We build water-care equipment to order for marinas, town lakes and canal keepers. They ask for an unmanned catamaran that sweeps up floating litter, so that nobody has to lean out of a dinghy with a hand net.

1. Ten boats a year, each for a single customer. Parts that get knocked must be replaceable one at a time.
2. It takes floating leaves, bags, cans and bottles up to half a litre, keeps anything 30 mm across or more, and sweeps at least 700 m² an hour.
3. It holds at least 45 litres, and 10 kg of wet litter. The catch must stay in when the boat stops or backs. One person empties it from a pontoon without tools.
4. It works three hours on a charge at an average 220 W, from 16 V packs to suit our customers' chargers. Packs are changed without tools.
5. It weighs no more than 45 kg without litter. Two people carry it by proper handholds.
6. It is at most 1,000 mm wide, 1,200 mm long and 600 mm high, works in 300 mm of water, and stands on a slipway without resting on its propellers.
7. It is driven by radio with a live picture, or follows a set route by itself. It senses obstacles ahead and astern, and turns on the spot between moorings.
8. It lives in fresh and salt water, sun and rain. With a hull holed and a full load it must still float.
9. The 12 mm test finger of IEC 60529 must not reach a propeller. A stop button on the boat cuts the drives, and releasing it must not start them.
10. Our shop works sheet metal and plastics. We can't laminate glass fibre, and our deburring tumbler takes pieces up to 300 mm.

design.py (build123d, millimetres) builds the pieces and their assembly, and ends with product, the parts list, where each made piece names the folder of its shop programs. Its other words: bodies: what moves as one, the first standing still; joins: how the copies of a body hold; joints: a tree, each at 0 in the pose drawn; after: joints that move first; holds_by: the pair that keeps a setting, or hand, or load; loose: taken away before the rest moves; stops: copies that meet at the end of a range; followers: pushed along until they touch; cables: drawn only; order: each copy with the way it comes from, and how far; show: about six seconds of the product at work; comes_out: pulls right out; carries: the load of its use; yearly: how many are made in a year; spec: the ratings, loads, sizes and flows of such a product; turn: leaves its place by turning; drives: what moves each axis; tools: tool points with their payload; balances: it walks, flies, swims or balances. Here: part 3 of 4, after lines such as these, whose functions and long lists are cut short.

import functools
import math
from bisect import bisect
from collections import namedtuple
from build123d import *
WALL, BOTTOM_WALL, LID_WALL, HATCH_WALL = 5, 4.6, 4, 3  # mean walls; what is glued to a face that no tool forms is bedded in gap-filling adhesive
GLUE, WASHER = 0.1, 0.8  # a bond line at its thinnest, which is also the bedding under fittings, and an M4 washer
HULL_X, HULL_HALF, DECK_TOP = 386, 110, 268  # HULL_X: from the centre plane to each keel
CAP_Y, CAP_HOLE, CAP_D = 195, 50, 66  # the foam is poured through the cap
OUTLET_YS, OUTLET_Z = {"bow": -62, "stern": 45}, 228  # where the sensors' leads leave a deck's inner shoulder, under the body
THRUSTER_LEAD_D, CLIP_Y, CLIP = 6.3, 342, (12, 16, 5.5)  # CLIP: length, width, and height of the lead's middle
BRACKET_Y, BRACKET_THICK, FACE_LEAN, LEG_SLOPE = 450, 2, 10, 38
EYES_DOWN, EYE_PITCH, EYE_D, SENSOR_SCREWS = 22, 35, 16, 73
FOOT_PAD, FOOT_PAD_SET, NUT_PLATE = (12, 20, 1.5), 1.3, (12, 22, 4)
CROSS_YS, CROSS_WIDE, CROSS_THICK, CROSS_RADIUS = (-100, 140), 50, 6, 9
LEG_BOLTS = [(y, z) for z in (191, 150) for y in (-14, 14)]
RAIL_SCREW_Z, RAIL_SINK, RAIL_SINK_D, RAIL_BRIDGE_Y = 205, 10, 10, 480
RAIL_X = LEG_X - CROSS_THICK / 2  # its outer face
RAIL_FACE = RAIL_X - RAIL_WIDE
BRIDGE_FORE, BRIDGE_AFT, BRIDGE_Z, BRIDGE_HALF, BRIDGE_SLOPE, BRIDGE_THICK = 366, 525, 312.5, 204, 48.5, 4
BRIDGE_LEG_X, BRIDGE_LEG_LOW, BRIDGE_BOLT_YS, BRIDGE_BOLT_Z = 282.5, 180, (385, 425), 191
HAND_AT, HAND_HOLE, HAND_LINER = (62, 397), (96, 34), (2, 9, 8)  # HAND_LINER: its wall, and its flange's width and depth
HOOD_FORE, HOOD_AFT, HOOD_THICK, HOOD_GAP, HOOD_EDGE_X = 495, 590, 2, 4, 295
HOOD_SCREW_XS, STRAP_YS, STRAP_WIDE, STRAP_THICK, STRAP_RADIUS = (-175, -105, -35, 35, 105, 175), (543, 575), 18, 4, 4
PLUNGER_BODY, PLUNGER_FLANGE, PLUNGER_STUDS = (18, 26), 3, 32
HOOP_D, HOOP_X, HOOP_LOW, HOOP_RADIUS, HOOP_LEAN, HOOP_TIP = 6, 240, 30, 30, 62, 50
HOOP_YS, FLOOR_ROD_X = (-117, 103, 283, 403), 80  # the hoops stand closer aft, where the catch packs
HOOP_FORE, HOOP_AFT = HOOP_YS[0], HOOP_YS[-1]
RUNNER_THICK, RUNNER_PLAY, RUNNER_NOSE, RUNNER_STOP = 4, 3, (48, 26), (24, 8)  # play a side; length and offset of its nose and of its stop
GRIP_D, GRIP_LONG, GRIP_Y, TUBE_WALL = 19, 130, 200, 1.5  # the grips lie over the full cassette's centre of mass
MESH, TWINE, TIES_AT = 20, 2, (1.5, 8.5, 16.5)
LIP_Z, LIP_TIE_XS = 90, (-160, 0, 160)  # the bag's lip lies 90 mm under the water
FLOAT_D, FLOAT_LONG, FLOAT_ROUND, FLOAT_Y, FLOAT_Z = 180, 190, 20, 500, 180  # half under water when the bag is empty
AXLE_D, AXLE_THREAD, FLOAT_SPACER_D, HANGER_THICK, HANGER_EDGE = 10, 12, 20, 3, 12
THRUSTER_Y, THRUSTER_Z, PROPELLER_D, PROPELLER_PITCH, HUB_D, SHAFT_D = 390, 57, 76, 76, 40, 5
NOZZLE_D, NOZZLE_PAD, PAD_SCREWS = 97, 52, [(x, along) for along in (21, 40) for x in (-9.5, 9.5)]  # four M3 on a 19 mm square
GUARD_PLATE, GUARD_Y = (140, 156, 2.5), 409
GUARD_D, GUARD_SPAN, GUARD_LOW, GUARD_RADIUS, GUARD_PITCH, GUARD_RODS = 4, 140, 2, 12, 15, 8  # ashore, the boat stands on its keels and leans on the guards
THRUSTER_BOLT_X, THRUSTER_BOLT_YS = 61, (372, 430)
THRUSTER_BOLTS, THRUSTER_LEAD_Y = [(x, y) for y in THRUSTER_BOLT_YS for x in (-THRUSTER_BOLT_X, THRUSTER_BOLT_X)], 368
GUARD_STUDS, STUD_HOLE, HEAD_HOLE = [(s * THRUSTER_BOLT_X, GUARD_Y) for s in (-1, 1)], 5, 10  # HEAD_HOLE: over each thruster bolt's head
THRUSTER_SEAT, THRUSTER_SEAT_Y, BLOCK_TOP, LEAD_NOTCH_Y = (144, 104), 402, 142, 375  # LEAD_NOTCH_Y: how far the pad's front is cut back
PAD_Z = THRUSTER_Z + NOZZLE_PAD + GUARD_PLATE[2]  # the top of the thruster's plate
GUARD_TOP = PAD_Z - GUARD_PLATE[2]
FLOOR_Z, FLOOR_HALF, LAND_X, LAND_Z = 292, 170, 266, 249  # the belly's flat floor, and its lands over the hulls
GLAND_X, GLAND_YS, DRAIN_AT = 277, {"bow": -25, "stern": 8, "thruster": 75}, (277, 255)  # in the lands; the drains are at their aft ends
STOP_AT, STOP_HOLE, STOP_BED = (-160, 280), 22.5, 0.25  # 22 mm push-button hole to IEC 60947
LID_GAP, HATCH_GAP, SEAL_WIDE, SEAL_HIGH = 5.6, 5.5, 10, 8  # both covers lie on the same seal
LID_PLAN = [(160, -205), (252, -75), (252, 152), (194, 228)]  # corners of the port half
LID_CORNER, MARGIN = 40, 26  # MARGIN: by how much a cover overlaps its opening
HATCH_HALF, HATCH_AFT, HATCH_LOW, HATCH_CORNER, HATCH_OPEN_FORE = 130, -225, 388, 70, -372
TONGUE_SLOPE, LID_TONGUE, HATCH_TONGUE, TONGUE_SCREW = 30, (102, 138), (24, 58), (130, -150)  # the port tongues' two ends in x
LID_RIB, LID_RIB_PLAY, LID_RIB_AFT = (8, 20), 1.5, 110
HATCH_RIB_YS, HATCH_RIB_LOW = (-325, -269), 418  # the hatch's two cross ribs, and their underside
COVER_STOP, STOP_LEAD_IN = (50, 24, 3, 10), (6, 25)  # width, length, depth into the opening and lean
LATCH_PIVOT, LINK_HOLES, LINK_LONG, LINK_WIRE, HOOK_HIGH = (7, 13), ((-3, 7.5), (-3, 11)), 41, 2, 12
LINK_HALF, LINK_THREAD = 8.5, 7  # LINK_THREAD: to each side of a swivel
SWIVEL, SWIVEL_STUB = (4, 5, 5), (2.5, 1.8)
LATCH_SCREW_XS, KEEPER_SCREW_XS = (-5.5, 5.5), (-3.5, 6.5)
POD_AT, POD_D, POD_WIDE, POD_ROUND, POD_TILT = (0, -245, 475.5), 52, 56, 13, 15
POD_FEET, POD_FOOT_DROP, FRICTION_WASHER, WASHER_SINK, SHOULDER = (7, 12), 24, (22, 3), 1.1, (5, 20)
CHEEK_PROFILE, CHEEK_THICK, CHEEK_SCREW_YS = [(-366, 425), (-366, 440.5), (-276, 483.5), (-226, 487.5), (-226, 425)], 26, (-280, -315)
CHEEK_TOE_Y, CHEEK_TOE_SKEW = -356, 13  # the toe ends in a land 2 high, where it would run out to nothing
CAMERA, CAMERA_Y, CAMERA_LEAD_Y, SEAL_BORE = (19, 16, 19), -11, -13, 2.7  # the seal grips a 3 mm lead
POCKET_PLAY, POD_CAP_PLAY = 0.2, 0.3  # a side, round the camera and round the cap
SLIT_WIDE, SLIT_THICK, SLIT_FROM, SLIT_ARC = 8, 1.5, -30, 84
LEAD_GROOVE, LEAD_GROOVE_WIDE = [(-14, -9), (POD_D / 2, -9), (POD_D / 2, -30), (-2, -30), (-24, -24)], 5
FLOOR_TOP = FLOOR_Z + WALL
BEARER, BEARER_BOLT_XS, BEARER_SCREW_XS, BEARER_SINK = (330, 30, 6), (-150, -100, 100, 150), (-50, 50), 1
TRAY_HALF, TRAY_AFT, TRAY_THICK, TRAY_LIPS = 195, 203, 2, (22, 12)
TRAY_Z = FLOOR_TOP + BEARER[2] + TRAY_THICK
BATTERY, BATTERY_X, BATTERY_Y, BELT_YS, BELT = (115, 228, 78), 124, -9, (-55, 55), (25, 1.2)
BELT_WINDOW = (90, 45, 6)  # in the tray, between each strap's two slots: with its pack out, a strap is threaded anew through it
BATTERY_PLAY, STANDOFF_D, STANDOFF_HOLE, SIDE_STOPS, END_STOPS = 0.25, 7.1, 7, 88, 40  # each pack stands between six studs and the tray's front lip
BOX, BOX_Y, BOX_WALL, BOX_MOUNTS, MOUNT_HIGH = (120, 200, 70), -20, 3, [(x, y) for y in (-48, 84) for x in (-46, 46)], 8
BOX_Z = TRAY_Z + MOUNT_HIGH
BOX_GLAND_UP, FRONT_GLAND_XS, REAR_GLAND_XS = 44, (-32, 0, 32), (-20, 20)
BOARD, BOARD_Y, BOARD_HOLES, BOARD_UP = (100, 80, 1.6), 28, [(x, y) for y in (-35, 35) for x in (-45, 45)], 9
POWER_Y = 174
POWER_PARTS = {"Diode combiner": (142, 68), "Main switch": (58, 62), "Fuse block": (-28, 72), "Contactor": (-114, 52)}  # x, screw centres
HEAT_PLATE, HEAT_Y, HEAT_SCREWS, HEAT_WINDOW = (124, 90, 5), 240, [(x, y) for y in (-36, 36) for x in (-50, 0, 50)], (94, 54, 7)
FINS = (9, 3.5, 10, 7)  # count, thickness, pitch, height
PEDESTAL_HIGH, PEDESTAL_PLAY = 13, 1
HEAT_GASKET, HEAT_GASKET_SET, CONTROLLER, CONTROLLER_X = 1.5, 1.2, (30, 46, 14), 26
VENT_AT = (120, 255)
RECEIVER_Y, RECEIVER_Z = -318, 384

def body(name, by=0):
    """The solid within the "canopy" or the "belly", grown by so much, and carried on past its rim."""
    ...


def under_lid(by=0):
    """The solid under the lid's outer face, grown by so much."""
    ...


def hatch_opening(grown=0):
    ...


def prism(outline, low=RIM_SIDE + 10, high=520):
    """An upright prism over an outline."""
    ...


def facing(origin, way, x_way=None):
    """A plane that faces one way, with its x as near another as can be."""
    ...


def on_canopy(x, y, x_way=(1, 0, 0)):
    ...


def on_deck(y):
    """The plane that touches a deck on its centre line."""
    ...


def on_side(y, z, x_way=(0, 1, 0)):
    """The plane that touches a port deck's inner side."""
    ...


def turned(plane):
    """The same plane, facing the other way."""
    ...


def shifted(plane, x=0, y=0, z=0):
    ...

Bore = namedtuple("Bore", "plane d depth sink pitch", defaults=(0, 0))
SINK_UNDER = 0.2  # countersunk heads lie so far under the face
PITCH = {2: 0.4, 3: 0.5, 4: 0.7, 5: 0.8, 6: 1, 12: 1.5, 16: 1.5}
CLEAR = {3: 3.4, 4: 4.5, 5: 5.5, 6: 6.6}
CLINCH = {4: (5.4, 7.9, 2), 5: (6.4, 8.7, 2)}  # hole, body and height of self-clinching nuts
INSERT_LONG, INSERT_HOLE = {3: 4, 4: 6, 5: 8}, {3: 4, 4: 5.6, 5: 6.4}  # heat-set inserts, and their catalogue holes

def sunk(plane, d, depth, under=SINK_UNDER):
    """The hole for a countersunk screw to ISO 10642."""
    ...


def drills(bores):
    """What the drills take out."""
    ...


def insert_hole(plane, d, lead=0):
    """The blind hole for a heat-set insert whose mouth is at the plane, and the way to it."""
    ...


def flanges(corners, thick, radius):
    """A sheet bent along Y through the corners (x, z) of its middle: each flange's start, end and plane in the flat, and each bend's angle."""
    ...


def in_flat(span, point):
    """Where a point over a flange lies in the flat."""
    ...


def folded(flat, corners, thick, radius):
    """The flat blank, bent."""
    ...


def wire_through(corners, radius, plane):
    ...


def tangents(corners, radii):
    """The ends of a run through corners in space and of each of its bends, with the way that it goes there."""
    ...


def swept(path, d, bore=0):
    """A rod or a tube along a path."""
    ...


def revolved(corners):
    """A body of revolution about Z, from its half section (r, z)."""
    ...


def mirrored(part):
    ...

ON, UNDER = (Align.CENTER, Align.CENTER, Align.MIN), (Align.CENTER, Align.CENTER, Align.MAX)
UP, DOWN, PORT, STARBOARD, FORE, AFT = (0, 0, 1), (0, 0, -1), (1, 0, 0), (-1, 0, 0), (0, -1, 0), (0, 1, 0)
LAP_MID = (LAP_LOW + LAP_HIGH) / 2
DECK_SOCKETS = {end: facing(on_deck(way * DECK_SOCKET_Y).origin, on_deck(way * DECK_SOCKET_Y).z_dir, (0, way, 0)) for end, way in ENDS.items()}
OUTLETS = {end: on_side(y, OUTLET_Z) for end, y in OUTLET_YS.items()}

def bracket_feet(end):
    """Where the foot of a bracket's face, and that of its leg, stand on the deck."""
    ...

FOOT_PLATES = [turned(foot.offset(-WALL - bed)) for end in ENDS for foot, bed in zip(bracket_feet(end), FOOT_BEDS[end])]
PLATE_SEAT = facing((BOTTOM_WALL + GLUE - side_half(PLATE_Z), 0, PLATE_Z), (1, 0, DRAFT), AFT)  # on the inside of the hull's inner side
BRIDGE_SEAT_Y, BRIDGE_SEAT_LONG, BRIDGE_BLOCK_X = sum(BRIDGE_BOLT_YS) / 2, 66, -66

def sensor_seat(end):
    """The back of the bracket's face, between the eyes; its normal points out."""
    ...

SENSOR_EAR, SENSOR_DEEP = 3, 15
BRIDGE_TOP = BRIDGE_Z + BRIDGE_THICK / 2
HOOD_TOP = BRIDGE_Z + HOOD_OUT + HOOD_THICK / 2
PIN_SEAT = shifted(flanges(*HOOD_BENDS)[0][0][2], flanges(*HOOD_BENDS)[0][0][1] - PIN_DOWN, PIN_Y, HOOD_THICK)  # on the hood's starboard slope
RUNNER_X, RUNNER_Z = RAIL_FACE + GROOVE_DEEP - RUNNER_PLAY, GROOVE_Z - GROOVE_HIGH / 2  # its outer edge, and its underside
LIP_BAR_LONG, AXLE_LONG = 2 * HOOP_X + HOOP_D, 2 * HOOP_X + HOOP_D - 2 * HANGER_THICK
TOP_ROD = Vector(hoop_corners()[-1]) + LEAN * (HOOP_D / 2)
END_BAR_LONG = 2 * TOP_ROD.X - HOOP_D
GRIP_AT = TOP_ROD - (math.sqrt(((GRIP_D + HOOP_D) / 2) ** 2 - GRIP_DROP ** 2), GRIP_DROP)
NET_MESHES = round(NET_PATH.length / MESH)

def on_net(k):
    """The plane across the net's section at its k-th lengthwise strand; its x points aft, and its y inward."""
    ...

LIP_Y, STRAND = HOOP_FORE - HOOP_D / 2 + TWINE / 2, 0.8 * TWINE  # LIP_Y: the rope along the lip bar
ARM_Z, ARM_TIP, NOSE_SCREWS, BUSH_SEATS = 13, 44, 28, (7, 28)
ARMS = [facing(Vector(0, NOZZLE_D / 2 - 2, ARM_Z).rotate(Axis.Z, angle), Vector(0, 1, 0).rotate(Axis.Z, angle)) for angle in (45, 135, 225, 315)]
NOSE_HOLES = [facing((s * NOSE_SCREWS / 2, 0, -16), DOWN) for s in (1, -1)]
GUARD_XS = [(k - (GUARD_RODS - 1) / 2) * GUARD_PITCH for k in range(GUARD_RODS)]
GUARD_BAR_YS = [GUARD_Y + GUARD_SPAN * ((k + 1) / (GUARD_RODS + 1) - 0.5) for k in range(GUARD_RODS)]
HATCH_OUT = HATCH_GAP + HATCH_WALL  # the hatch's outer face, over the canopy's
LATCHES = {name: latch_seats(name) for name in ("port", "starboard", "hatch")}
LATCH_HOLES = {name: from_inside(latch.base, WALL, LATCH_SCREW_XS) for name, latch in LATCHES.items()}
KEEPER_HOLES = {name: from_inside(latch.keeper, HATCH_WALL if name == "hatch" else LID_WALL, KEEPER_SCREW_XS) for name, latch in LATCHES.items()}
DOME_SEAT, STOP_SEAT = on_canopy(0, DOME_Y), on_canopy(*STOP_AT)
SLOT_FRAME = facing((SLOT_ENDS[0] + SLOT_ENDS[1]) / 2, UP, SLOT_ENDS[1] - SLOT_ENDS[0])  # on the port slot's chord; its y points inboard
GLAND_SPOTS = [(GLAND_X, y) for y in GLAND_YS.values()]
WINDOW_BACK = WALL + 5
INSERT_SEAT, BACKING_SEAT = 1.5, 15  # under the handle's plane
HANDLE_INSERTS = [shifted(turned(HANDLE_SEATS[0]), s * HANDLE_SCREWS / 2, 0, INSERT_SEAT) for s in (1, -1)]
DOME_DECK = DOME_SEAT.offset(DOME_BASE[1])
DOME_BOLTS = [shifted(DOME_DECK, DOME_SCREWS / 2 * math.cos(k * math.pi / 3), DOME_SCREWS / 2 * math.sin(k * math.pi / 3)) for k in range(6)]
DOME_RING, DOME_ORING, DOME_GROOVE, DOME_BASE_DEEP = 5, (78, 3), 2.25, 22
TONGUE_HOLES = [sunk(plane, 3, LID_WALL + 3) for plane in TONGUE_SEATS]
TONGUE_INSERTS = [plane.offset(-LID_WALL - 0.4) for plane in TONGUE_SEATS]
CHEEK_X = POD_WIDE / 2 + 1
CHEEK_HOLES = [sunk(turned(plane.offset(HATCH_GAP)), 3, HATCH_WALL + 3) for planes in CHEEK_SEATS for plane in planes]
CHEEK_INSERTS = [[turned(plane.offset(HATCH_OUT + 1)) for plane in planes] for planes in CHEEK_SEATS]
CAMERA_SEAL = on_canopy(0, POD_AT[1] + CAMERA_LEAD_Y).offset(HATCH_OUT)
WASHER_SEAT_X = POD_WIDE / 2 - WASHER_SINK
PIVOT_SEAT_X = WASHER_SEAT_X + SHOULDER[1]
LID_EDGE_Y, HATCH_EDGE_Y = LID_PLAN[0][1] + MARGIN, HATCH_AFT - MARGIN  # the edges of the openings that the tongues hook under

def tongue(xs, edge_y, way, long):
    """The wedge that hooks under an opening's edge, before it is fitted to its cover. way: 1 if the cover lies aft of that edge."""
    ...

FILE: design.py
def make_hatch_tongue():
    """A frame of ribs under the hatch, which holds its sides down on the seal and centres it in the opening, with two tongues under the aft edge."""
    (fore, aft), thick = HATCH_RIB_YS, LID_RIB[0]
    with BuildSketch(mode=Mode.PRIVATE) as bays:
        add(hatch_opening(-LID_RIB_PLAY - thick))
        with Locations((0, (fore + aft) / 2)):
            Rectangle(2 * HATCH_HALF, aft - fore - thick, mode=Mode.INTERSECT)
            with GridLocations(2 * HATCH_TONGUE[0] + 2 * thick, 0, 2, 1):
                Rectangle(thick, aft - fore, mode=Mode.SUBTRACT)
    with BuildSketch(mode=Mode.PRIVATE) as ribs:
        add(hatch_opening(-LID_RIB_PLAY))
        with Locations((0, (fore + aft) / 2)):
            Rectangle(2 * HATCH_HALF, aft - fore + thick, mode=Mode.INTERSECT)
        add(bays.sketch, mode=Mode.SUBTRACT)
    hook = tongue(HATCH_TONGUE, HATCH_EDGE_Y, -1, HATCH_EDGE_Y - aft + thick / 4)
    with BuildPart() as frame:
        add([prism(ribs.sketch, HATCH_RIB_LOW), hook, hook.mirror(Plane.YZ)])
        add(body("canopy", HATCH_GAP - GLUE), mode=Mode.INTERSECT)
    return frame.part


def cover_stop(edge_y, way, cover, lead_in=None):
    """Bears on the opening's edge opposite the tongue, against the latches' pull. It is glued at fit-up, with the cover pushed along its tongues' slope
    until it lies on gauge strips as thick as its gap, which sets the squeeze at that end whatever the canopy's wall has come to."""
    wide, long, deep, lean = COVER_STOP
    face = [(-up * math.tan(math.radians(lean)), up) for up in (long, -deep)]  # it leans, to clear the edge as the cover tilts
    if lead_in:
        face.append((face[1][0] + lead_in[0] * math.tan(math.radians(lead_in[1])), -deep - lead_in[0]))
    with BuildPart() as stop:
        with BuildSketch(Plane.YZ):
            Polygon(*[(edge_y + way * (y + GLUE), on_canopy(0, edge_y).origin.Z + up) for y, up in (*face, (long, face[-1][1]), (long, long))][::way], align=None)
        extrude(amount=wide / 2, both=True)
        add(cover, mode=Mode.INTERSECT)
    return stop.part


def make_lid_stop():
    return cover_stop(LID_PLAN[-1][1] - MARGIN, -1, under_lid(-LID_WALL - GLUE), STOP_LEAD_IN)


def make_hatch_stop():
    return cover_stop(HATCH_OPEN_FORE, 1, body("canopy", HATCH_GAP - GLUE))


# The draw latches are bought. Shut, the link pulls 20 to 26 degrees down on the cover, along a line that passes under the lever's pivot, so the
# pull holds the lever on its base. Lifting the lever's tail takes the link over centre, and slackens it by 6 mm. Each link is a U-bolt, locked in two
# swivels by four nuts, which give 3 mm each way: they are set until the cover's gap is right, and taken up again when the seal has settled.


def make_latch_base():
    with BuildPart() as base:
        Box(20, 8, LATCH_PIVOT[1] - 2.5, align=ON)
        with Locations((LATCH_PIVOT[0], 0, LATCH_PIVOT[1])):
            Box(6, 8, 4, align=UNDER)
            Cylinder(3, 8, rotation=(90, 0, 0))
            Cylinder(1, 11.2, rotation=(90, 0, 0))
        with Locations(*[(x, 0) for x in LATCH_SCREW_XS]):
            Cylinder(1.5, 6, align=ON, mode=Mode.SUBTRACT)
    return base.part


def make_latch_lever():
    """A channel that straddles the base. Drawn shut, in the base's frame."""
    with BuildPart() as lever:
        with BuildSketch(Plane.XZ):
            with Locations(LATCH_PIVOT):
                Polygon((3, -2), (3, 3), (1, 4.5), (-24, 2), (-24, 0), (-13, -8), (-7, -8), align=None)
                Circle(1.05, mode=Mode.SUBTRACT)
            with Locations(*LINK_HOLES):
                Circle(SWIVEL_STUB[0] / 2 + 0.05, mode=Mode.SUBTRACT)
        extrude(amount=5.6, both=True)
        with BuildSketch(Plane.XZ):
            with Locations(LATCH_PIVOT):
                Polygon((5, -10), (5, 6), (-4, 6), (-4, 1), (-14, 1), (-14, -2.5), (-25, -2.5), (-25, -10), align=None)
        extrude(amount=4.1, both=True, mode=Mode.SUBTRACT)
    return lever.part


def make_latch_link():
    """A U-bolt of spring wire with M2 legs. The squeezed seal keeps it taut, with some 50 N, and its bowed sides stretch as it goes over centre."""
    half = [(-LINK_THREAD, LINK_HALF), (16, LINK_HALF), (27, LINK_HALF + 2.5), (LINK_LONG, LINK_HALF - 0.5)]
    return swept(wire_through([*half, *[(x, -y) for x, y in half[::-1]]], 2, Plane.XY), LINK_WIRE)


def make_latch_swivel():
    """Takes one leg of the link along x, and turns in the lever on its stub, which points to -z."""
    with BuildPart() as swivel:
        Box(*SWIVEL)
        Cylinder(SWIVEL_STUB[0] / 2, SWIVEL[2] / 2 + SWIVEL_STUB[1], align=UNDER)
        Cylinder(LINK_WIRE / 2 + 0.05, SWIVEL[0], rotation=(0, 90, 0), mode=Mode.SUBTRACT)
    return swivel.part


def make_latch_keeper():
    r = LINK_WIRE / 2
    with BuildPart() as keeper:
        with BuildSketch(Plane.XZ):
            Polygon((-8, 0), (11, 0), (11, 6.5), *[(x, HOOK_HIGH + z) for x, z in ((2, -r - 0.3), (-r, -r - 0.3), (-r, r + 0.2), (2, 2.6), (1, 4), (-4, 3.5))],
                    (-8, 6.5), align=None)
        extrude(amount=5, both=True)
        with Locations(*[(x, 0) for x in KEEPER_SCREW_XS]):
            Cylinder(1.5, 6, align=ON, mode=Mode.SUBTRACT)
    return keeper.part


@functools.cache
def make_port_cheek():
    with BuildPart() as cheek:
        with BuildSketch(Plane.YZ.offset(CHEEK_X)) as side:
            Polygon(*CHEEK_PROFILE, align=None)
            fillet(side.vertices().sort_by(Axis.Y)[-2:], 10)
        extrude(amount=CHEEK_THICK)
        fillet(cheek.faces().filter_by(Plane.YZ).edges().filter_by(lambda edge: edge.center().Z > CHEEK_PROFILE[0][1] + 1), 3)
        split(bisect_by=facing((CHEEK_X, CHEEK_TOE_Y, 0), Vector(AFT).rotate(Axis.Z, -CHEEK_TOE_SKEW)))
        add(body("canopy", HATCH_OUT + GLUE), mode=Mode.SUBTRACT)
        pivot = facing((PIVOT_SEAT_X, *POD_AT[1:]), PORT)
        add([*drills([Bore(pivot, SHOULDER[0] + 0.3, CHEEK_THICK), Bore(pivot.offset(10), 10, 10)]),
             *(cut for plane in CHEEK_INSERTS[0] for cut in insert_hole(plane, 3, 3))], mode=Mode.SUBTRACT)
    return cheek.part


def make_starboard_cheek():
    return mirrored(make_port_cheek())


def pod_drum(grown=0):
    with BuildPart() as drum:
        Cylinder(POD_D / 2 + grown, POD_WIDE, rotation=(0, 90, 0))
        fillet(drum.edges().filter_by(GeomType.CIRCLE), POD_ROUND)
    return drum.part


def pod_pocket(play, front):
    return Solid.make_box(CAMERA[0] + 2 * play, 50, CAMERA[2] + 2 * play, Plane((-CAMERA[0] / 2 - play, front, -CAMERA[2] / 2 - play)))


def pod_slit(play):
    """The window's arc, with so much room round it; the window itself has none."""
    r, more = POD_D / 2, math.degrees(play / (POD_D / 2))
    section = Face.make_rect(SLIT_WIDE + 2 * play, SLIT_THICK + 2 * play, Plane((0, SLIT_THICK / 2 - r, 0)))
    return Solid.revolve(section.rotate(Axis.X, more - SLIT_FROM), SLIT_ARC + 2 * more, Axis((0, 0, 0), STARBOARD))


POD_INSERTS = [facing((s * WASHER_SEAT_X, 0, 0), (s, 0, 0)) for s in (1, -1)]


def pod_foot_end(tilt):
    """Where a foot under the pod must end, to meet the hatch at that tilt."""
    hatch, turn = on_canopy(POD_FEET[0], POD_AT[1]).offset(HATCH_OUT), lambda y, z: Vector(0, y, z).rotate(Axis.X, tilt)
    return (hatch.origin - Vector(POD_FEET[0], *POD_AT[1:]) - turn(0, -POD_FOOT_DROP)).dot(hatch.z_dir) / turn(1, 0).dot(hatch.z_dir)

def make_camera_pod():
    """A drum about its own pivot, with a pocket for the camera and a groove for its lead from behind, a recess for the window, and two feet that end its tilt."""
    fore, aft = pod_foot_end(POD_TILT), pod_foot_end(-POD_TILT)
    with BuildPart() as pod:
        add(pod_drum())
        with Locations((0, (fore + aft) / 2, -POD_FOOT_DROP)), GridLocations(sum(POD_FEET), 0, 2, 1):
            Box(POD_FEET[1] - POD_FEET[0], aft - fore, 6, align=ON)
        with BuildSketch(Plane.YZ):
            Polygon(*LEAD_GROOVE[::-1], align=None)
        extrude(amount=LEAD_GROOVE_WIDE / 2, both=True, mode=Mode.SUBTRACT)
        seats = [Bore(plane.offset(WASHER_SINK), FRICTION_WASHER[0] + 0.5, WASHER_SINK) for plane in POD_INSERTS]
        add([pod_pocket(POCKET_PLAY, CAMERA_Y - CAMERA[1] / 2), pod_slit(0.15), *drills([*seats, Bore(facing((0, -POD_D / 2, 0), FORE), 7.6, 10)])], mode=Mode.SUBTRACT)
        add([cut for plane in POD_INSERTS for cut in insert_hole(plane, 4)], mode=Mode.SUBTRACT)
    return pod.part


def make_pod_cap():
    """Shuts the pocket behind the camera, and with its fin the groove behind the lead. It is glued to the pocket's roof, and has its play below."""
    with BuildPart() as cap:
        with Locations((0, 0, POD_CAP_PLAY - GLUE)):
            add(pod_pocket(POCKET_PLAY - POD_CAP_PLAY, CAMERA_Y + CAMERA[1] / 2))
        with Locations((0, CAMERA_Y + CAMERA[1] / 2, 0)):
            Box(LEAD_GROOVE_WIDE - 2 * POD_CAP_PLAY, POD_D, POD_D, align=(Align.CENTER, Align.MIN, Align.MAX))
        add(pod_drum(), mode=Mode.INTERSECT)
    return cap.part


def make_pod_window():
    """A strip of tinted acrylic, bent hot."""
    with BuildPart() as window:
        add(pod_slit(0))
    return window.part


def make_camera():
    with BuildPart() as camera:
        with Locations((0, CAMERA_Y, 0)):
            Box(*CAMERA)
        with Locations(facing((0, CAMERA_Y - CAMERA[1] / 2, 0), FORE)):
            Cylinder(3.5, 4.8, align=ON)
    return camera.part


def make_pivot_screw():
    """Bought shoulder screw, M4; it seats on the pod's insert, which sets the friction washer's squeeze."""
    with BuildPart() as screw:
        Cylinder(4.5, 4, align=ON)
        Cylinder(SHOULDER[0] / 2, SHOULDER[1], align=UNDER)
        Cylinder(2, SHOULDER[1] + INSERT_LONG[4], align=UNDER)
        with BuildSketch(Plane.XY.offset(4)):
            RegularPolygon(1.25, 6, major_radius=False)
        extrude(amount=-2, mode=Mode.SUBTRACT)
    return screw.part


def friction_washer_flat():
    with BuildSketch() as flat:
        Circle(FRICTION_WASHER[0] / 2)
        Circle(CLEAR[SHOULDER[0]] / 2, mode=Mode.SUBTRACT)
    return flat.sketch


def make_friction_washer():
    with BuildPart() as washer:
        extrude(friction_washer_flat(), FRICTION_WASHER[1])
    return washer.part


# ---- Inside the body: each piece is drawn about its own middle, on z = 0

BEARER_HOLES = [*(sunk(facing((x, 0, BEARER[2]), UP), 6, BEARER[2] + 3, BEARER_SINK) for x in BEARER_BOLT_XS),
                *(Bore(facing((x, 0, BEARER[2]), UP), 4, BEARER[2] + 3, 0, PITCH[4]) for x in BEARER_SCREW_XS)]


def make_floor_bearer():
    """Clamps the belly to a cross member, and carries the tray."""
    with BuildPart() as bearer:
        Box(*BEARER, align=ON)
        add(drills(BEARER_HOLES), mode=Mode.SUBTRACT)
    return bearer.part


TRAY_MIDDLE, TRAY_FORE = TRAY_Z - TRAY_THICK / 2, BATTERY_Y - (BATTERY[1] + TRAY_THICK) / 2 - BATTERY_PLAY
TRAY_BENDS = ([(TRAY_FORE, TRAY_MIDDLE + TRAY_LIPS[0]), (TRAY_FORE, TRAY_MIDDLE), (TRAY_AFT, TRAY_MIDDLE), (TRAY_AFT, TRAY_MIDDLE + TRAY_LIPS[1])], TRAY_THICK,
              TRAY_THICK)
POWER_SCREWS = [(x + s * apart / 2, POWER_Y) for x, apart in POWER_PARTS.values() for s in (1, -1)]
MOUNT_SPOTS = [(x, BOX_Y + y) for x, y in BOX_MOUNTS]
STOP_X, STOP_Y = ((size + STANDOFF_D) / 2 + BATTERY_PLAY for size in BATTERY[:2])
BATTERY_STOPS = [(s * BATTERY_X + side * x, BATTERY_Y + y) for s in (1, -1) for side in (1, -1) for x,
                 y in ((END_STOPS, STOP_Y), (STOP_X, SIDE_STOPS), (STOP_X, -SIDE_STOPS))]
TRAY_SCREWS = [(x, y) for y in CROSS_YS for x in BEARER_SCREW_XS]


def tray_flat():
    """The tray is drawn along x, and turned into place."""
    spans = flanges(*TRAY_BENDS)[0]
    spots = lambda points: [in_flat(spans[1], (y, -x, TRAY_Z)) for x, y in points]
    with BuildSketch() as flat:
        RectangleRounded(spans[-1][1], 2 * TRAY_HALF, 5, align=(Align.MIN, Align.CENTER))
        for points, d in ((TRAY_SCREWS, CLEAR[4]), (POWER_SCREWS + MOUNT_SPOTS, CLINCH[4][0]), (BATTERY_STOPS, STANDOFF_HOLE)):
            with Locations(*spots(points)):
                Circle(d / 2, mode=Mode.SUBTRACT)
        with Locations(*spots((s * BATTERY_X + side * (BATTERY[0] + BELT[1]) / 2, y) for s in (1, -1) for side in (1, -1) for y in BELT_YS)):
            SlotOverall(BELT[0] + 6, 4, mode=Mode.SUBTRACT)
        with Locations(*spots((s * BATTERY_X, y) for s in (1, -1) for y in BELT_YS)):
            RectangleRounded(*BELT_WINDOW, rotation=90, mode=Mode.SUBTRACT)
    return flat.sketch


def make_tray():
    with BuildPart() as tray:
        add(folded(tray_flat(), *TRAY_BENDS))
    return tray.part


BATTERY_PLUG_UP, BATTERY_PLUG_LONG = 56, 20


def make_battery():
    with BuildPart() as pack:
        Box(*BATTERY, align=ON)
        fillet(pack.edges().filter_by(Axis.Z), 6)
        chamfer(pack.edges().group_by(Axis.Z)[0], 2)
        with Locations((0, 0, BATTERY[2])):
            Box(70, 30, 30, mode=Mode.SUBTRACT)  # a recess for the hand
        with Locations((0, BATTERY[1] / 2, BATTERY_PLUG_UP)):
            Box(22.4, 16, 11.4, mode=Mode.SUBTRACT)  # the keyed socket
    return pack.part


def make_battery_plug():
    with BuildPart() as plug:
        with Locations((0, 0, -8)):
            Box(22, 11, BATTERY_PLUG_LONG + 8, align=ON)
        chamfer(plug.edges().filter_by(Axis.Z).group_by(Axis.X)[0], 3)
    return plug.part


def make_battery_strap():
    """Webbing round a pack and through the tray, with its cam buckle."""
    high = BATTERY[2] + TRAY_THICK
    with BuildPart() as strap:
        with BuildSketch(Plane.XZ):
            with Locations((0, high / 2 - TRAY_THICK)):
                RectangleRounded(BATTERY[0] + 2 * BELT[1], high + 2 * BELT[1], BELT[1])
                Rectangle(BATTERY[0], high, mode=Mode.SUBTRACT)
        extrude(amount=BELT[0] / 2, both=True)
        with Locations((0, 0, BATTERY[2] + BELT[1] / 2)):
            Box(34, BELT[0] + 5, 8, align=ON)
    return strap.part


BOX_GLANDS = [facing((x, s * BOX[1] / 2, BOX_GLAND_UP), (0, s, 0)) for s, xs in ((-1, FRONT_GLAND_XS), (1, REAR_GLAND_XS)) for x in xs]
BOX_POSTS = [(s * (BOX[0] / 2 - 7), t * (BOX[1] / 2 - 7)) for s in (1, -1) for t in (1, -1)]
BOARD_POSTS = [(x, BOARD_Y + y) for x, y in BOARD_HOLES]
BOX_LID, ANTENNA_SPOTS = 5, [(-30, -66), (30, -66)]


def make_box():
    """Bought IP67 box, with tapped entries and brass-bushed posts."""
    with BuildPart() as box:
        with BuildSketch():
            RectangleRounded(*BOX[:2], 7)
        extrude(amount=BOX[2])
        with BuildSketch(Plane.XY.offset(BOX_WALL)):
            RectangleRounded(BOX[0] - 2 * BOX_WALL, BOX[1] - 4 * BOX_WALL, 4)
            with Locations(*BOX_POSTS):
                Circle(6, mode=Mode.SUBTRACT)
        extrude(amount=BOX[2], mode=Mode.SUBTRACT)
        with Locations(*BOARD_POSTS):
            Cylinder(3.5, BOARD_UP, align=ON)
        add(drills([*(Bore(plane, 16, 8) for plane in BOX_GLANDS), *(Bore(facing((x, y, BOARD_UP), UP), 3, 6) for x, y in BOARD_POSTS),
                    *(Bore(facing((x, y, BOX[2]), UP), 4, 10) for x, y in BOX_POSTS), *(Bore(facing((x, y, 0), DOWN), CLEAR[4], 5) for x, y in BOX_MOUNTS)]),
            mode=Mode.SUBTRACT)
    return box.part


def make_box_lid():
    with BuildPart() as lid:
        with BuildSketch():
            RectangleRounded(*BOX[:2], 7)
            with Locations(*BOX_POSTS):
                Circle(CLEAR[4] / 2, mode=Mode.SUBTRACT)
            with Locations(*ANTENNA_SPOTS):
                Circle(3.175, mode=Mode.SUBTRACT)
        extrude(amount=BOX_LID)
    return lid.part


def make_antenna():
    with BuildPart() as antenna:
        add(revolved([(0, -9), (3.175, -9), (3.175, 0), (5, 0), (5, 12), (3.5, 42), (0, 44)]))
    return antenna.part


def make_rubber_mount():
    with BuildPart() as mount:
        add(revolved([(0, -5), (2, -5), (2, 0), (6.5, 0), (6.5, MOUNT_HIGH), (2, MOUNT_HIGH), (2, MOUNT_HIGH - 4.8), (0, MOUNT_HIGH - 4.8)]))
    return mount.part


def make_interface_board():
    with BuildPart() as board:
        with BuildSketch():
            Rectangle(*BOARD[:2])
            with Locations(*BOARD_HOLES):
                Circle(1.6, mode=Mode.SUBTRACT)
        extrude(amount=BOARD[2])
    return board.part


def module(wide, long, high, studs=(), ears=0):
    """The outside of a bought electric unit, with its terminals on top and its two fixing ears."""
    with BuildPart() as unit:
        with BuildSketch():
            RectangleRounded(wide, long, min(wide, long) / 8)
        extrude(amount=high)
        if studs:
            with Locations(*[(x, y, high) for x, y in studs]):
                Cylinder(3.5, STUD_HIGH, align=ON)
        if ears:
            with BuildSketch():
                SlotCenterToCenter(ears, 12)
                with GridLocations(ears, 0, 2, 1):
                    Circle(CLEAR[4] / 2, mode=Mode.SUBTRACT)
            extrude(amount=EAR_THICK)
    return unit.part


STUD_HIGH, EAR_THICK = 4, 3
UNITS = {"Diode combiner": (56, 44, 16, {"port": (12, -10), "starboard": (-14, -13), "plus": (-16, 2), "minus": (-16, 14)}),
         "Main switch": (50, 46, 26, {"in": (19, 2), "out": (-19, 2)}),
         "Fuse block": (60, 46, 22, {"in": (22, 2), "minus": (8, 15), "drives": (-22, 2), "board": (0, -14), "port": (-6, 15), "starboard": (-20, 15)}),
         "Contactor": (40, 40, 32, {"in": (12, 2), "out": (-4, 12), "coil": (-8, -12)}),
         "Autopilot": (44, 66, 14, {"board": (0, 26), "radio": (12, -24), "receiver": (-10, -24)}),
         "Radio": (36, 60, 18, {"supply": (0, 22), "autopilot": (-10, 8), "camera": (8, -4), "left": (-8, -22), "right": (8, -22)}),
         "Speed controller": (*CONTROLLER, {"plus": (-8, -15), "minus": (8, -15), "signal": (0, 0), "motor": (0, 15)})}


def unit(name):
    wide, long, high, studs = UNITS[name]
    return module(wide, long, high, list(studs.values()), POWER_PARTS.get(name, (0, 0))[1])


def make_main_switch():
    with BuildPart() as switch:
        add(unit("Main switch"))
        with Locations((0, 0, UNITS["Main switch"][2])):
            Cylinder(12, 5, align=ON)
            Box(7, 34, 17, align=ON)
    return switch.part


FIN_XS = [(k - (FINS[0] - 1) / 2) * FINS[2] for k in range(FINS[0])]
FIN_LONG = HEAT_WINDOW[1]


def pedestal_outline():
    with BuildSketch() as outline:
        RectangleRounded(*(size - 2 * PEDESTAL_PLAY for size in HEAT_WINDOW[:2]), HEAT_WINDOW[2] - PEDESTAL_PLAY)
    return outline.sketch


def make_heat_plate():
    """Closes a window in the floor from below, and drops out with the speed controllers on it. Its pedestal fills the window and holds them 7 mm over the
    floor, whose water runs off to the side gutters; its fins hang in the tunnel's spray. Drawn fins up."""
    with BuildPart() as plate:
        Box(*HEAT_PLATE, align=UNDER)
        extrude(pedestal_outline(), HEAT_PLATE[2] + PEDESTAL_HIGH, DOWN)
        with Locations(*[(x, 0) for x in FIN_XS]):
            Box(FINS[1], FIN_LONG, FINS[3], align=ON)
        add(drills(Bore(facing((x, y, 0), UP), CLEAR[4], HEAT_PLATE[2] + 1) for x, y in HEAT_SCREWS), mode=Mode.SUBTRACT)
    return plate.part


def heat_gasket_flat():
    with BuildSketch() as flat:
        RectangleRounded(*HEAT_PLATE[:2], 2)
        RectangleRounded(*HEAT_WINDOW, mode=Mode.SUBTRACT)
        with Locations(*HEAT_SCREWS):
            Circle(CLEAR[4] / 2, mode=Mode.SUBTRACT)
    return flat.sketch


def make_heat_gasket():
    with BuildPart() as gasket:
        extrude(heat_gasket_flat(), HEAT_GASKET)
    return gasket.part


def make_receiver_stand():
    """Holds the satellite receiver high in the nose, away from the power leads. Drawn in place."""
    with BuildPart() as stand:
        with Locations((0, RECEIVER_Y, RECEIVER_Z)):
            Cone(32, 24, RECEIVER_Z - FLOOR_Z, align=UNDER)
        with Locations((0, RECEIVER_Y, RECEIVER_Z - 3)):
            Cone(28, 20.5, RECEIVER_Z - FLOOR_Z, align=UNDER, mode=Mode.SUBTRACT)
        add(body("belly", -WALL - GLUE), mode=Mode.INTERSECT)
    return stand.part


def make_receiver():
    with BuildPart() as receiver:
        Cylinder(27, 15, align=ON)
        fillet(receiver.edges().sort_by(Axis.Z)[-1], 6)
    return receiver.part


def make_stop_button():
    with BuildPart() as button:
        add(revolved([(0, -30), (9.5, -30), (9.5, -14), (11, -14), (11, 0), (14.5, 0), (14.5, 4), (9, 5), (9, 10), (16, 11), (16, 15), (10, 19), (0, 20)]))
    return button.part


def make_stop_nut():
    with BuildPart() as nut:
        with BuildSketch():
            RegularPolygon(13.5, 8, major_radius=False)
            Circle(11, mode=Mode.SUBTRACT)
        extrude(amount=5)
    return nut.part


def make_vent(long=7):
    with BuildPart() as vent:
        with BuildSketch():
            RegularPolygon(8.5, 6, major_radius=False)
        extrude(amount=7)
        Cylinder(6, long, align=UNDER)
        Cylinder(3, long, align=UNDER, mode=Mode.SUBTRACT)
    return vent.part


def make_drain_valve():
    """It ends flush with the bottom of a side gutter, lets water out and none in. Its duckbill isn't drawn"""
    return make_vent(WALL)


def make_insert(d):
    """Bought heat-set insert, drawn at its hole's size, without the knurl that melts in"""
    with BuildPart() as insert:
        Cylinder(INSERT_HOLE[d] / 2, INSERT_LONG[d], align=UNDER)
        Hole(d / 2)
    return insert.part


# ---- Standard parts


@functools.cache
def standard(name):
    kind, size = name.split()
    d, long = (*map(float, size.lstrip("M").split("x")), 0)[:2]
    r = d / 2
    with BuildPart() as part:
        if kind in ("ISO4762", "ISO7380", "ISO10642"):
            cap, button = {3: (2.75, 2.85), 4: (3.5, 3.8), 5: (4.25, 4.75), 6: (5, 5.25)}[d]
            head = {"ISO4762": [(r, 0), (cap, 0), (cap, 0.9 * d), (0.9 * cap, d), (0, d)],
                    "ISO7380": [(r, 0), (button, 0), (button, 0.08 * d), (0.85 * button, 0.27 * d), (0.42 * button, 0.55 * d), (0, 0.55 * d)],
                    "ISO10642": [(r, -0.62 * d), (1.12 * d, 0), (0, 0)]}[kind]
            add(revolved([(0, -long), (0.8 * r, -long), (r, 0.1 * d - long), *head]))
            with BuildSketch(Plane.XY.offset(head[-1][1])):
                RegularPolygon((0.41 if kind == "ISO4762" else 0.31) * d, 6, major_radius=False)
            extrude(amount=-0.4 * d, mode=Mode.SUBTRACT)
        elif kind in ("ISO10511", "ISO4032"):
            flats, high = {2: (4, 1.6), 3: (5.5, 2.4), 4: (7, 3.2), 5: (8, 4.7)}[d]
            with BuildSketch():
                RegularPolygon(flats / 2, 6, major_radius=False)
            extrude(amount=high)
            if kind == "ISO10511":
                Cylinder(0.47 * flats, d + 1, align=ON)
            Hole(r)
        elif kind in ("ISO7089", "NYLON"):
            add(revolved([(2.15, 0), (4.5, 0), (4.5, WASHER), (2.15, WASHER)]))
        elif kind == "INSERT":
            add(revolved([(r, 0), (r + 0.5, 0), (r + 0.5, -long), (r, -long)]))
        elif kind == "CLINCH":
            hole, wide, high = CLINCH[d]
            add(revolved([(r, -0.9), (hole / 2, -0.9), (hole / 2, 0), (wide / 2, 0), (wide / 2, high), (r, high)]))
        elif kind == "STANDOFF":
            add(revolved([(r, 0), (STANDOFF_D / 2, 0), (STANDOFF_D / 2, long), (r, long)]))
        elif kind == "STUD":
            Cylinder(r, long, align=ON)
        elif kind == "ORING":
            Torus((d + long) / 2, long / 2)
        elif kind == "GLAND":
            flats, bore, high = {12: (15, 7, 22), 16: (19, 10, 25)}[d]
            with BuildSketch():
                RegularPolygon(flats / 2, 6, major_radius=False)
            extrude(amount=3.5)
            add(revolved([(0, -8), (r, -8), (r, 0), (0.4 * flats, 0), (0.4 * flats, 5.5), (0.56 * flats, 5.5), (0.56 * flats, high - 5.5), (0.4 * flats, high),
                          (0, high)]))
            Hole(bore / 2)
    return part.part


# ---- Where each copy stands. Port copies come first


def at(x=0, y=0, z=0, x_way=PORT):
    return facing((x, y, z), UP, x_way)


def within(frame, plane):
    return Plane(frame.location * plane.location)


def pair(planes, keel=0):
    """Places on the port side, given from the centre plane or from the keel, and their mirror images."""
    port = [within(at(keel), plane) for plane in planes]
    return port + [Plane(*((-v.X, v.Y, v.Z) for v in (plane.origin, plane.x_dir, plane.z_dir))) for plane in port]


def on_hulls(*planes):
    return pair(planes, HULL_X)


def on_both(*planes):
    """The same places on each hull, not mirrored."""
    return [within(at(s * HULL_X), plane) for s in (1, -1) for plane in planes]


def heads(bores):
    return [bore.plane.offset(GLUE / 2 - SINK_UNDER) for bore in bores]


BRACKET_FRAMES = {"bow": at(x_way=AFT), "stern": at(x_way=FORE)}
SENSOR_SEATS = [within(frame, sensor_seat(end)) for end, frame in BRACKET_FRAMES.items()]
FEET = [foot for end in BRACKET_FRAMES for foot in bracket_feet(end)]
THRUSTER = facing((0, THRUSTER_Y, THRUSTER_Z), AFT, STARBOARD)
HEAT_Z = FLOOR_Z - HEAT_GASKET_SET  # the heat plate's sealing face
BOX_SEAT = at(0, BOX_Y, BOX_Z)
AUTOPILOT_AT, RADIO_AT, LEAK_PROBE_AT = (-19, -52), (23, -52), (278, 224)  # a probe lies by the drain of each side gutter
LIGHT_STRIP, LEAK_PROBE = (80, 10, 3), (30, 16, 6)
LIGHT_SEAT = facing(shifted(SLOT_FRAME, 0, WINDOW_BACK).origin, SLOT_FRAME.y_dir, SLOT_FRAME.x_dir)
LEAD_CLIP, HERE = on_side(CLIP_Y, LAP_MID, UP).offset(GLUE), [at()]

PLACES = {
    **{f"{side} {name}": [at(s * HULL_X)] for side, s in (("Port", 1), ("Starboard", -1))
       for name in ("hull", "deck", "foam", "bow conduit", "stern conduit", "bridge pad", "bridge block", "wedge")},
    **{f"{side} {name}": HERE for side in ("Port", "Starboard") for name in ("fairing", "window", "handle", "backing", "cheek", "lid tongue")},
    **{name: HERE for name in ("Bridge", "Hood", "Net", "Canopy", "Belly", "Rib plate", "Dome base", "Lid", "Hatch", "Lid seal", "Hatch seal",
                               "Hatch tongue", "Lid stop", "Hatch stop", "Receiver stand")},
    **{name: on_both(at()) for name in ("Bow deck", "Seam strap", "Bow spigot", "Stern spigot", "Thruster block", "Thruster pad")},
    **{name: on_both(THRUSTER) for name in ("Nozzle", "Stator base", "Nose cone", "Stator", "Shaft collar", "Rotor")},
    **{name: [at(*POD_AT)] for name in ("Camera pod", "Pod cap", "Pod window", "Camera")},
    **{name: [at(x, POWER_Y, TRAY_Z)] for name, (x, _) in POWER_PARTS.items()},
    "Insert plate": [within(at(s * HULL_X, y, x_way=(s, 0, 0)), PLATE_SEAT) for s in (1, -1) for y in CROSS_YS],
    "Leg pad": pair([at(HULL_X, y) for y in CROSS_YS]),
    "Bridge nut bar": on_hulls(facing((BRIDGE_BLOCK_X, BRIDGE_SEAT_Y, BRIDGE_BOLT_Z), PORT, AFT)),
    "Thruster nut bar": on_both(*(at(s * THRUSTER_BOLT_X, sum(THRUSTER_BOLT_YS) / 2, BLOCK_TOP, AFT) for s in (1, -1))),
    "Nut plate": on_both(*FOOT_PLATES) + [at(x, HEAT_Y + y, FLOOR_TOP, AFT) for x, y in HEAT_SCREWS],
    "Outlet seal": on_hulls(*OUTLETS.values()),
    "Outlet spigot": pair([at(HULL_X, y) for y in OUTLET_YS.values()]),
    "Lead clip": on_hulls(LEAD_CLIP),
    **{name: on_both(*DECK_SOCKETS.values()) for name in ("Sensor socket", "Sensor plug")},
    "Cap collar": on_both(on_deck(CAP_Y)),
    "Deck cap": on_both(on_deck(CAP_Y)),
    "Bow bracket": on_both(BRACKET_FRAMES["bow"]),
    "Stern bracket": on_both(BRACKET_FRAMES["stern"]),
    "Foot pad": on_both(*(foot.offset(FOOT_PAD_SET - FOOT_PAD[2]) for foot in FEET)),
    "Foot screw": on_both(*(foot.offset(FOOT_PAD_SET + BRACKET_THICK) for foot in FEET)),
    "Range sensor": on_both(*SENSOR_SEATS),
    "Sensor screw": on_both(*(shifted(plane, 0, s * SENSOR_SCREWS / 2, BRACKET_THICK) for plane in SENSOR_SEATS for s in (1, -1))),
    "Sensor nut": on_both(*(turned(shifted(plane, 0, s * SENSOR_SCREWS / 2, -SENSOR_EAR)) for plane in SENSOR_SEATS for s in (1, -1))),
    "Cross member": [at(0, y) for y in CROSS_YS],
    "Leg bolt": pair([facing((RAIL_X, middle + y, z), STARBOARD) for middle in CROSS_YS for y, z in LEG_BOLTS]),
    "Bridge bolt": pair([facing((BRIDGE_LEG_X - BRIDGE_THICK / 2, y, BRIDGE_BOLT_Z), STARBOARD) for y in BRIDGE_BOLT_YS]),
    "Bridge nut": pair([facing((BRIDGE_LEG_X + BRIDGE_THICK / 2, RAIL_BRIDGE_Y, RAIL_SCREW_Z), PORT)]),
    "Hand liner": pair([at(*HAND_AT, BRIDGE_TOP - BRIDGE_THICK - GLUE)]),
    "Stop button": [STOP_SEAT.offset(STOP_BED)],
    "Stop nut": [turned(STOP_SEAT.offset(-WALL - STOP_BED))],
    "Port rail": [at(RAIL_FACE)],
    "Starboard rail": [at(-RAIL_FACE)],
    "Rail spacer": pair([facing((RAIL_X, RAIL_BRIDGE_Y, RAIL_SCREW_Z), PORT, AFT)]),
    "Rail screw": pair([facing((RAIL_FACE + RAIL_SINK, y, RAIL_SCREW_Z), STARBOARD) for y in CROSS_YS]),
    "Spacer screw": pair([facing((RAIL_FACE + RAIL_SINK, RAIL_BRIDGE_Y, RAIL_SCREW_Z), STARBOARD)]),
    "Hoop": [at(0, y) for y in HOOP_YS],
    "Net tie": [shifted(on_net(k), y) for y in HOOP_YS for k in (*TIES_AT, *(NET_MESHES - k for k in TIES_AT))]
               + [facing((x, LIP_Y, LIP_Z), PORT, DOWN) for x in LIP_TIE_XS],
    "Runner": [at(z=RUNNER_Z + GLUE), facing((0, 0, RUNNER_Z + GLUE + RUNNER_THICK), DOWN, STARBOARD)],
    "Stringer": pair([facing((x, HOOP_FORE - HOOP_D / 2, z), AFT) for x, z in ((TOP_ROD.X, TOP_ROD.Y), (FLOOR_ROD_X, HOOP_LOW - HOOP_D))]),
    "End bar": [facing((-END_BAR_LONG / 2, HOOP_AFT, TOP_ROD.Y), PORT)],
    "Lip bar": [facing((-LIP_BAR_LONG / 2, HOOP_FORE - HOOP_D, LIP_Z), PORT)],
    "Float hanger": [facing((x, 0, 0), PORT, AFT) for x in (AXLE_LONG / 2, -AXLE_LONG / 2 - HANGER_THICK)],
    "Float axle": [facing((-AXLE_LONG / 2, FLOAT_Y, FLOAT_Z), PORT)],
    "Float spacer": [facing((0, FLOAT_Y, FLOAT_Z), PORT)],
    "Float": pair([facing((AXLE_LONG / 2 - FLOAT_LONG, FLOAT_Y, FLOAT_Z), PORT)]),
    "Axle screw": pair([facing((AXLE_LONG / 2 + HANGER_THICK, FLOAT_Y, FLOAT_Z), PORT)]),
    "Carrying grip": pair([facing((GRIP_AT.X, GRIP_Y - GRIP_LONG / 2, GRIP_AT.Y), AFT)]),
    "Grip plug": pair([facing((GRIP_AT.X, GRIP_Y + s * GRIP_LONG / 2, GRIP_AT.Y), (0, s, 0)) for s in (-1, 1)]),
    "Pull handle": [at(0, STRAP_YS[-1], HOOD_TOP - HOOD_THICK - STRAP_THICK)],
    "Hood strap": [at(0, y) for y in STRAP_YS],
    "Hood screw": [at(x, y, HOOD_TOP) for y in STRAP_YS for x in HOOD_SCREW_XS],
    "Plunger stud": [shifted(PIN_SEAT, s * PLUNGER_STUDS / 2, 0, -HOOD_THICK) for s in (1, -1)],
    "Plunger nut": [shifted(PIN_SEAT, s * PLUNGER_STUDS / 2, 0, PLUNGER_FLANGE) for s in (1, -1)],
    "Plunger body": [PIN_SEAT],
    "Plunger pin": [PIN_SEAT],
    "Shaft bush": on_both(turned(THRUSTER.offset(BUSH_SEATS[0])), THRUSTER.offset(BUSH_SEATS[1])),
    "Port propeller": on_both(THRUSTER)[:1],
    "Starboard propeller": on_both(THRUSTER)[1:],
    "Arm screw": on_both(*(within(THRUSTER, arm) for arm in ARMS)),
    "Nose screw": on_both(*(within(THRUSTER, hole) for hole in NOSE_HOLES)),
    "Thruster plate": on_both(at(z=GUARD_TOP)),
    "Guard plate": on_both(at(z=GUARD_TOP - GUARD_PLATE[2])),
    "Guard bar": on_both(*(at(x, y, GUARD_LOW + GUARD_D / 2) for x in (GUARD_XS[0], GUARD_XS[-1]) for y in GUARD_BAR_YS)),
    "Guard rod": on_both(*(at(x, GUARD_Y, x_way=AFT) for x in GUARD_XS)),
    "Pad screw": on_both(*(at(x, THRUSTER_Y + along, PAD_Z) for x, along in PAD_SCREWS)),
    "Thruster bolt": on_both(*(facing((x, y, GUARD_TOP), DOWN) for x, y in THRUSTER_BOLTS)),
    "Guard stud": on_both(*(facing((x, y, PAD_Z), DOWN) for x, y in GUARD_STUDS)),
    "Guard nut": on_both(*(facing((x, y, GUARD_TOP - GUARD_PLATE[2]), DOWN, AFT) for x, y in GUARD_STUDS)),
    "Light strip": pair([LIGHT_SEAT]),
    "Handle insert": pair(HANDLE_INSERTS),
    "Handle screw": pair([plane.offset(BACKING_SEAT - INSERT_SEAT) for plane in HANDLE_INSERTS]),
    "Dome insert": DOME_BOLTS,
    "Dome seal": [DOME_DECK.offset(-DOME_GROOVE / 2)],
    "Beacon": [DOME_DECK],
    "Dome": [DOME_DECK],
    "Dome ring": [DOME_DECK],
    "Dome screw": [plane.offset(DOME_RING) for plane in DOME_BOLTS],
    **{name: [latch.base for latch in LATCHES.values()] for name in ("Latch base", "Latch lever")},
    "Latch link": [latch.link for latch in LATCHES.values()],
    "Latch swivel": [within(latch.link, facing((0, s * LINK_HALF, 0), (0, s, 0), PORT)) for latch in LATCHES.values() for s in (1, -1)],
    "Latch nut": [within(latch.link, facing((way * SWIVEL[0] / 2, s * LINK_HALF, 0), (way, 0, 0), UP))
                  for latch in LATCHES.values() for way in (1, -1) for s in (1, -1)],
    "Latch keeper": [latch.keeper for latch in LATCHES.values()],
    "Latch screw": heads(hole for holes in LATCH_HOLES.values() for hole in holes),
    "Keeper screw": heads(hole for holes in KEEPER_HOLES.values() for hole in holes),
    "Tongue insert": TONGUE_INSERTS,
    "Tongue screw": heads(TONGUE_HOLES),
    "Cheek insert": [plane for planes in CHEEK_INSERTS for plane in planes],
    "Cheek screw": heads(CHEEK_HOLES),
    "Camera seal": [CAMERA_SEAL],
    "Pod insert": [within(at(*POD_AT), plane) for plane in POD_INSERTS],
    "Friction washer": pair([facing((WASHER_SEAT_X, *POD_AT[1:]), PORT)]),
    "Pivot screw": pair([facing((PIVOT_SEAT_X, *POD_AT[1:]), PORT)]),
    "Floor bearer": [at(0, y, FLOOR_TOP) for y in CROSS_YS],

    "Bearer screw": [at(x, y, FLOOR_TOP + BEARER[2] - BEARER_SINK) for y in CROSS_YS for x in BEARER_BOLT_XS],
    "Tray": [at(x_way=AFT)],
    "Tray washer": [at(x, y, TRAY_Z) for x, y in TRAY_SCREWS],
    "Tray screw": [at(x, y, TRAY_Z + WASHER) for x, y in TRAY_SCREWS],
    "Tray nut": [facing((x, y, TRAY_Z - TRAY_THICK), DOWN) for x, y in POWER_SCREWS + MOUNT_SPOTS],
    "Battery stop": [at(x, y, TRAY_Z - TRAY_THICK) for x, y in BATTERY_STOPS],
    "Unit screw": [at(x, y, TRAY_Z + EAR_THICK) for x, y in POWER_SCREWS],
    "Battery": [at(s * BATTERY_X, BATTERY_Y, TRAY_Z) for s in (1, -1)],
    "Battery plug": [facing((s * BATTERY_X, BATTERY_Y + BATTERY[1] / 2, TRAY_Z + BATTERY_PLUG_UP), AFT, PORT) for s in (1, -1)],
    "Battery strap": pair([at(BATTERY_X, y, TRAY_Z) for y in BELT_YS]),
    "Rubber mount": [at(x, y, TRAY_Z) for x, y in MOUNT_SPOTS],
    "Box": [BOX_SEAT],
    "Mount seal": [shifted(BOX_SEAT, x, y, BOX_WALL) for x, y in BOX_MOUNTS],
    "Mount screw": [shifted(BOX_SEAT, x, y, BOX_WALL + WASHER) for x, y in BOX_MOUNTS],
    "Box gland": [within(BOX_SEAT, plane) for plane in BOX_GLANDS],
    "Interface board": [shifted(BOX_SEAT, 0, BOARD_Y, BOARD_UP)],
    "Board screw": [shifted(BOX_SEAT, x, y, BOARD_UP + BOARD[2]) for x, y in BOARD_POSTS],
    "Autopilot": [shifted(BOX_SEAT, *AUTOPILOT_AT, BOX_WALL)],
    "Radio": [shifted(BOX_SEAT, *RADIO_AT, BOX_WALL)],
    "Box lid": [BOX_SEAT.offset(BOX[2])],
    "Box screw": [shifted(BOX_SEAT, x, y, BOX[2] + BOX_LID) for x, y in BOX_POSTS],
    "Antenna": [shifted(BOX_SEAT, x, y, BOX[2] + BOX_LID) for x, y in ANTENNA_SPOTS],
    "Heat gasket": [at(0, HEAT_Y, HEAT_Z - (HEAT_GASKET - HEAT_GASKET_SET) / 2)],
    "Heat plate": [facing((0, HEAT_Y, HEAT_Z - HEAT_PLATE[2]), DOWN, PORT)],
    "Heat seal": [facing((x, HEAT_Y + y, HEAT_Z - HEAT_PLATE[2]), DOWN) for x, y in HEAT_SCREWS],
    "Heat screw": [facing((x, HEAT_Y + y, HEAT_Z - HEAT_PLATE[2] - WASHER), DOWN) for x, y in HEAT_SCREWS],
    "Speed controller": [at(s * CONTROLLER_X, HEAT_Y, HEAT_Z + PEDESTAL_HIGH) for s in (1, -1)],
    "Receiver": [at(0, RECEIVER_Y, RECEIVER_Z)],
    "Leak probe": pair([at(*LEAK_PROBE_AT, LAND_Z + WALL + GLUE, AFT)]),
    "Floor gland": pair([at(x, y, LAND_Z + WALL + GLUE / 2, AFT) for x, y in GLAND_SPOTS]),
    "Drain valve": pair([facing((*DRAIN_AT, LAND_Z - GLUE), DOWN, AFT)]),
    "Vent": [facing((*VENT_AT, FLOOR_Z), DOWN)],
}

# Standard parts. Screws are A4 stainless, and go in with thread-locking sealant, which the joins name only in a wet wall
STANDARD = {
    "Dome insert": "INSERT M3x4", "Cheek insert": "INSERT M3x4", "Tongue insert": "INSERT M3x4",
    "Tray nut": "CLINCH M4", "Bridge nut": "CLINCH M5", "Plunger stud": "STUD M4x12", "Battery stop": "STANDOFF M4x8",
    "Plunger nut": "ISO10511 M4", "Sensor nut": "ISO10511 M3", "Guard stud": "STUD M5x12", "Guard nut": "ISO10511 M5", "Latch nut": "ISO4032 M2",
    "Floor gland": "GLAND M12", "Box gland": "GLAND M16", "Dome seal": "ORING 78x3", "Tray washer": "ISO7089 M4", "Mount seal": "NYLON M4",
    "Heat seal": "NYLON M4",
    "Leg bolt": "ISO7380 M6x30", "Bridge bolt": "ISO4762 M6x45", "Thruster bolt": "ISO4762 M5x40", "Rail screw": "ISO4762 M5x16",
    "Spacer screw": "ISO4762 M5x30", "Axle screw": "ISO7380 M5x12",
    "Foot screw": "ISO7380 M4x14", "Sensor screw": "ISO7380 M3x10", "Hood screw": "ISO7380 M4x6",
    "Arm screw": "ISO7380 M3x8", "Nose screw": "ISO4762 M3x25", "Pad screw": "ISO7380 M3x10",
    "Handle screw": "ISO7380 M5x20", "Dome screw": "ISO7380 M3x8", "Latch screw": "ISO10642 M3x10", "Keeper screw": "ISO10642 M3x8",
    "Tongue screw": "ISO10642 M3x8", "Cheek screw": "ISO10642 M3x8", "Bearer screw": "ISO10642 M6x16", "Heat screw": "ISO7380 M4x16",
    "Tray screw": "ISO7380 M4x8", "Unit screw": "ISO7380 M4x8", "Mount screw": "ISO7380 M4x8", "Board screw": "ISO7380 M3x6", "Box screw": "ISO7380 M4x12",
}


def copies(name, piece=None):
    """A piece, or the standard part of that name, at each of its places."""
    return [plane.location * (piece or standard(STANDARD[name])) for plane in PLACES[name]]


# ---- Cables

BEND = 3.6  # in diameters
SOCKETS = {"supply": (-25, 32), "stop": (-12, 33), "coil": (-3, 33), "starboard drive": (8, 33), "port drive": (20, 33), "beacon": (31, 33),
           "starboard lamp": (-32, -33), "starboard leak": (-22, -33), "autopilot": (-6, -33), "radio": (11, -33), "port leak": (22, -33), "port lamp": (32, -33),
           "port bow": (44, -18), "port stern": (44, -3), "starboard bow": (-44, -18), "starboard stern": (-44, -3)}  # on the interface board
SOCKET_HIGH = 5


def lead(d, colour, *corners, bodies=(), radii=()):
    """A cable in straight runs between corners. bodies: what carries its first points, if not the boat. radii: of its first bends, if wider."""
    points = tangents(corners, [*radii, *[BEND * d] * len(corners)])
    points = [point for k, point in enumerate(points) if k == 0 or (point[0] - points[k - 1][0]).length > 0.5]
    return {"d": d, "finish": f"{colour} rubber", "through": [[(*bodies, *["boat"] * len(points))[k], list(point), list(way)] for k,
                                                              (point, way) in enumerate(points)]}


def stud(name, terminal, up=0, copy=0):
    """The top of a unit's terminal."""
    return PLACES[name][copy].from_local_coords((*UNITS[name][3][terminal], UNITS[name][2] + STUD_HIGH + up))


def into_box(gland, k, socket=None, end=None):
    """The corners of a way in by one of the three or four holes of a gland's insert, and down to a socket on the board or to a terminal."""
    plane = PLACES["Box gland"][gland]
    hole = plane.origin + Vector(0, 0, 2.5).rotate(Axis.Y, (90 if gland == 1 else 120) * k)
    end = end or PLACES["Interface board"][0].from_local_coords((*SOCKETS[socket], BOARD[2] + SOCKET_HIGH))
    return [hole + plane.z_dir * 38, hole - plane.z_dir * 14, Vector(end.X, end.Y, hole.Z), end]


def jumper(d, a, b, high):
    return lead(d, "grey", a, (a.X, a.Y, high), (b.X, b.Y, high), b)
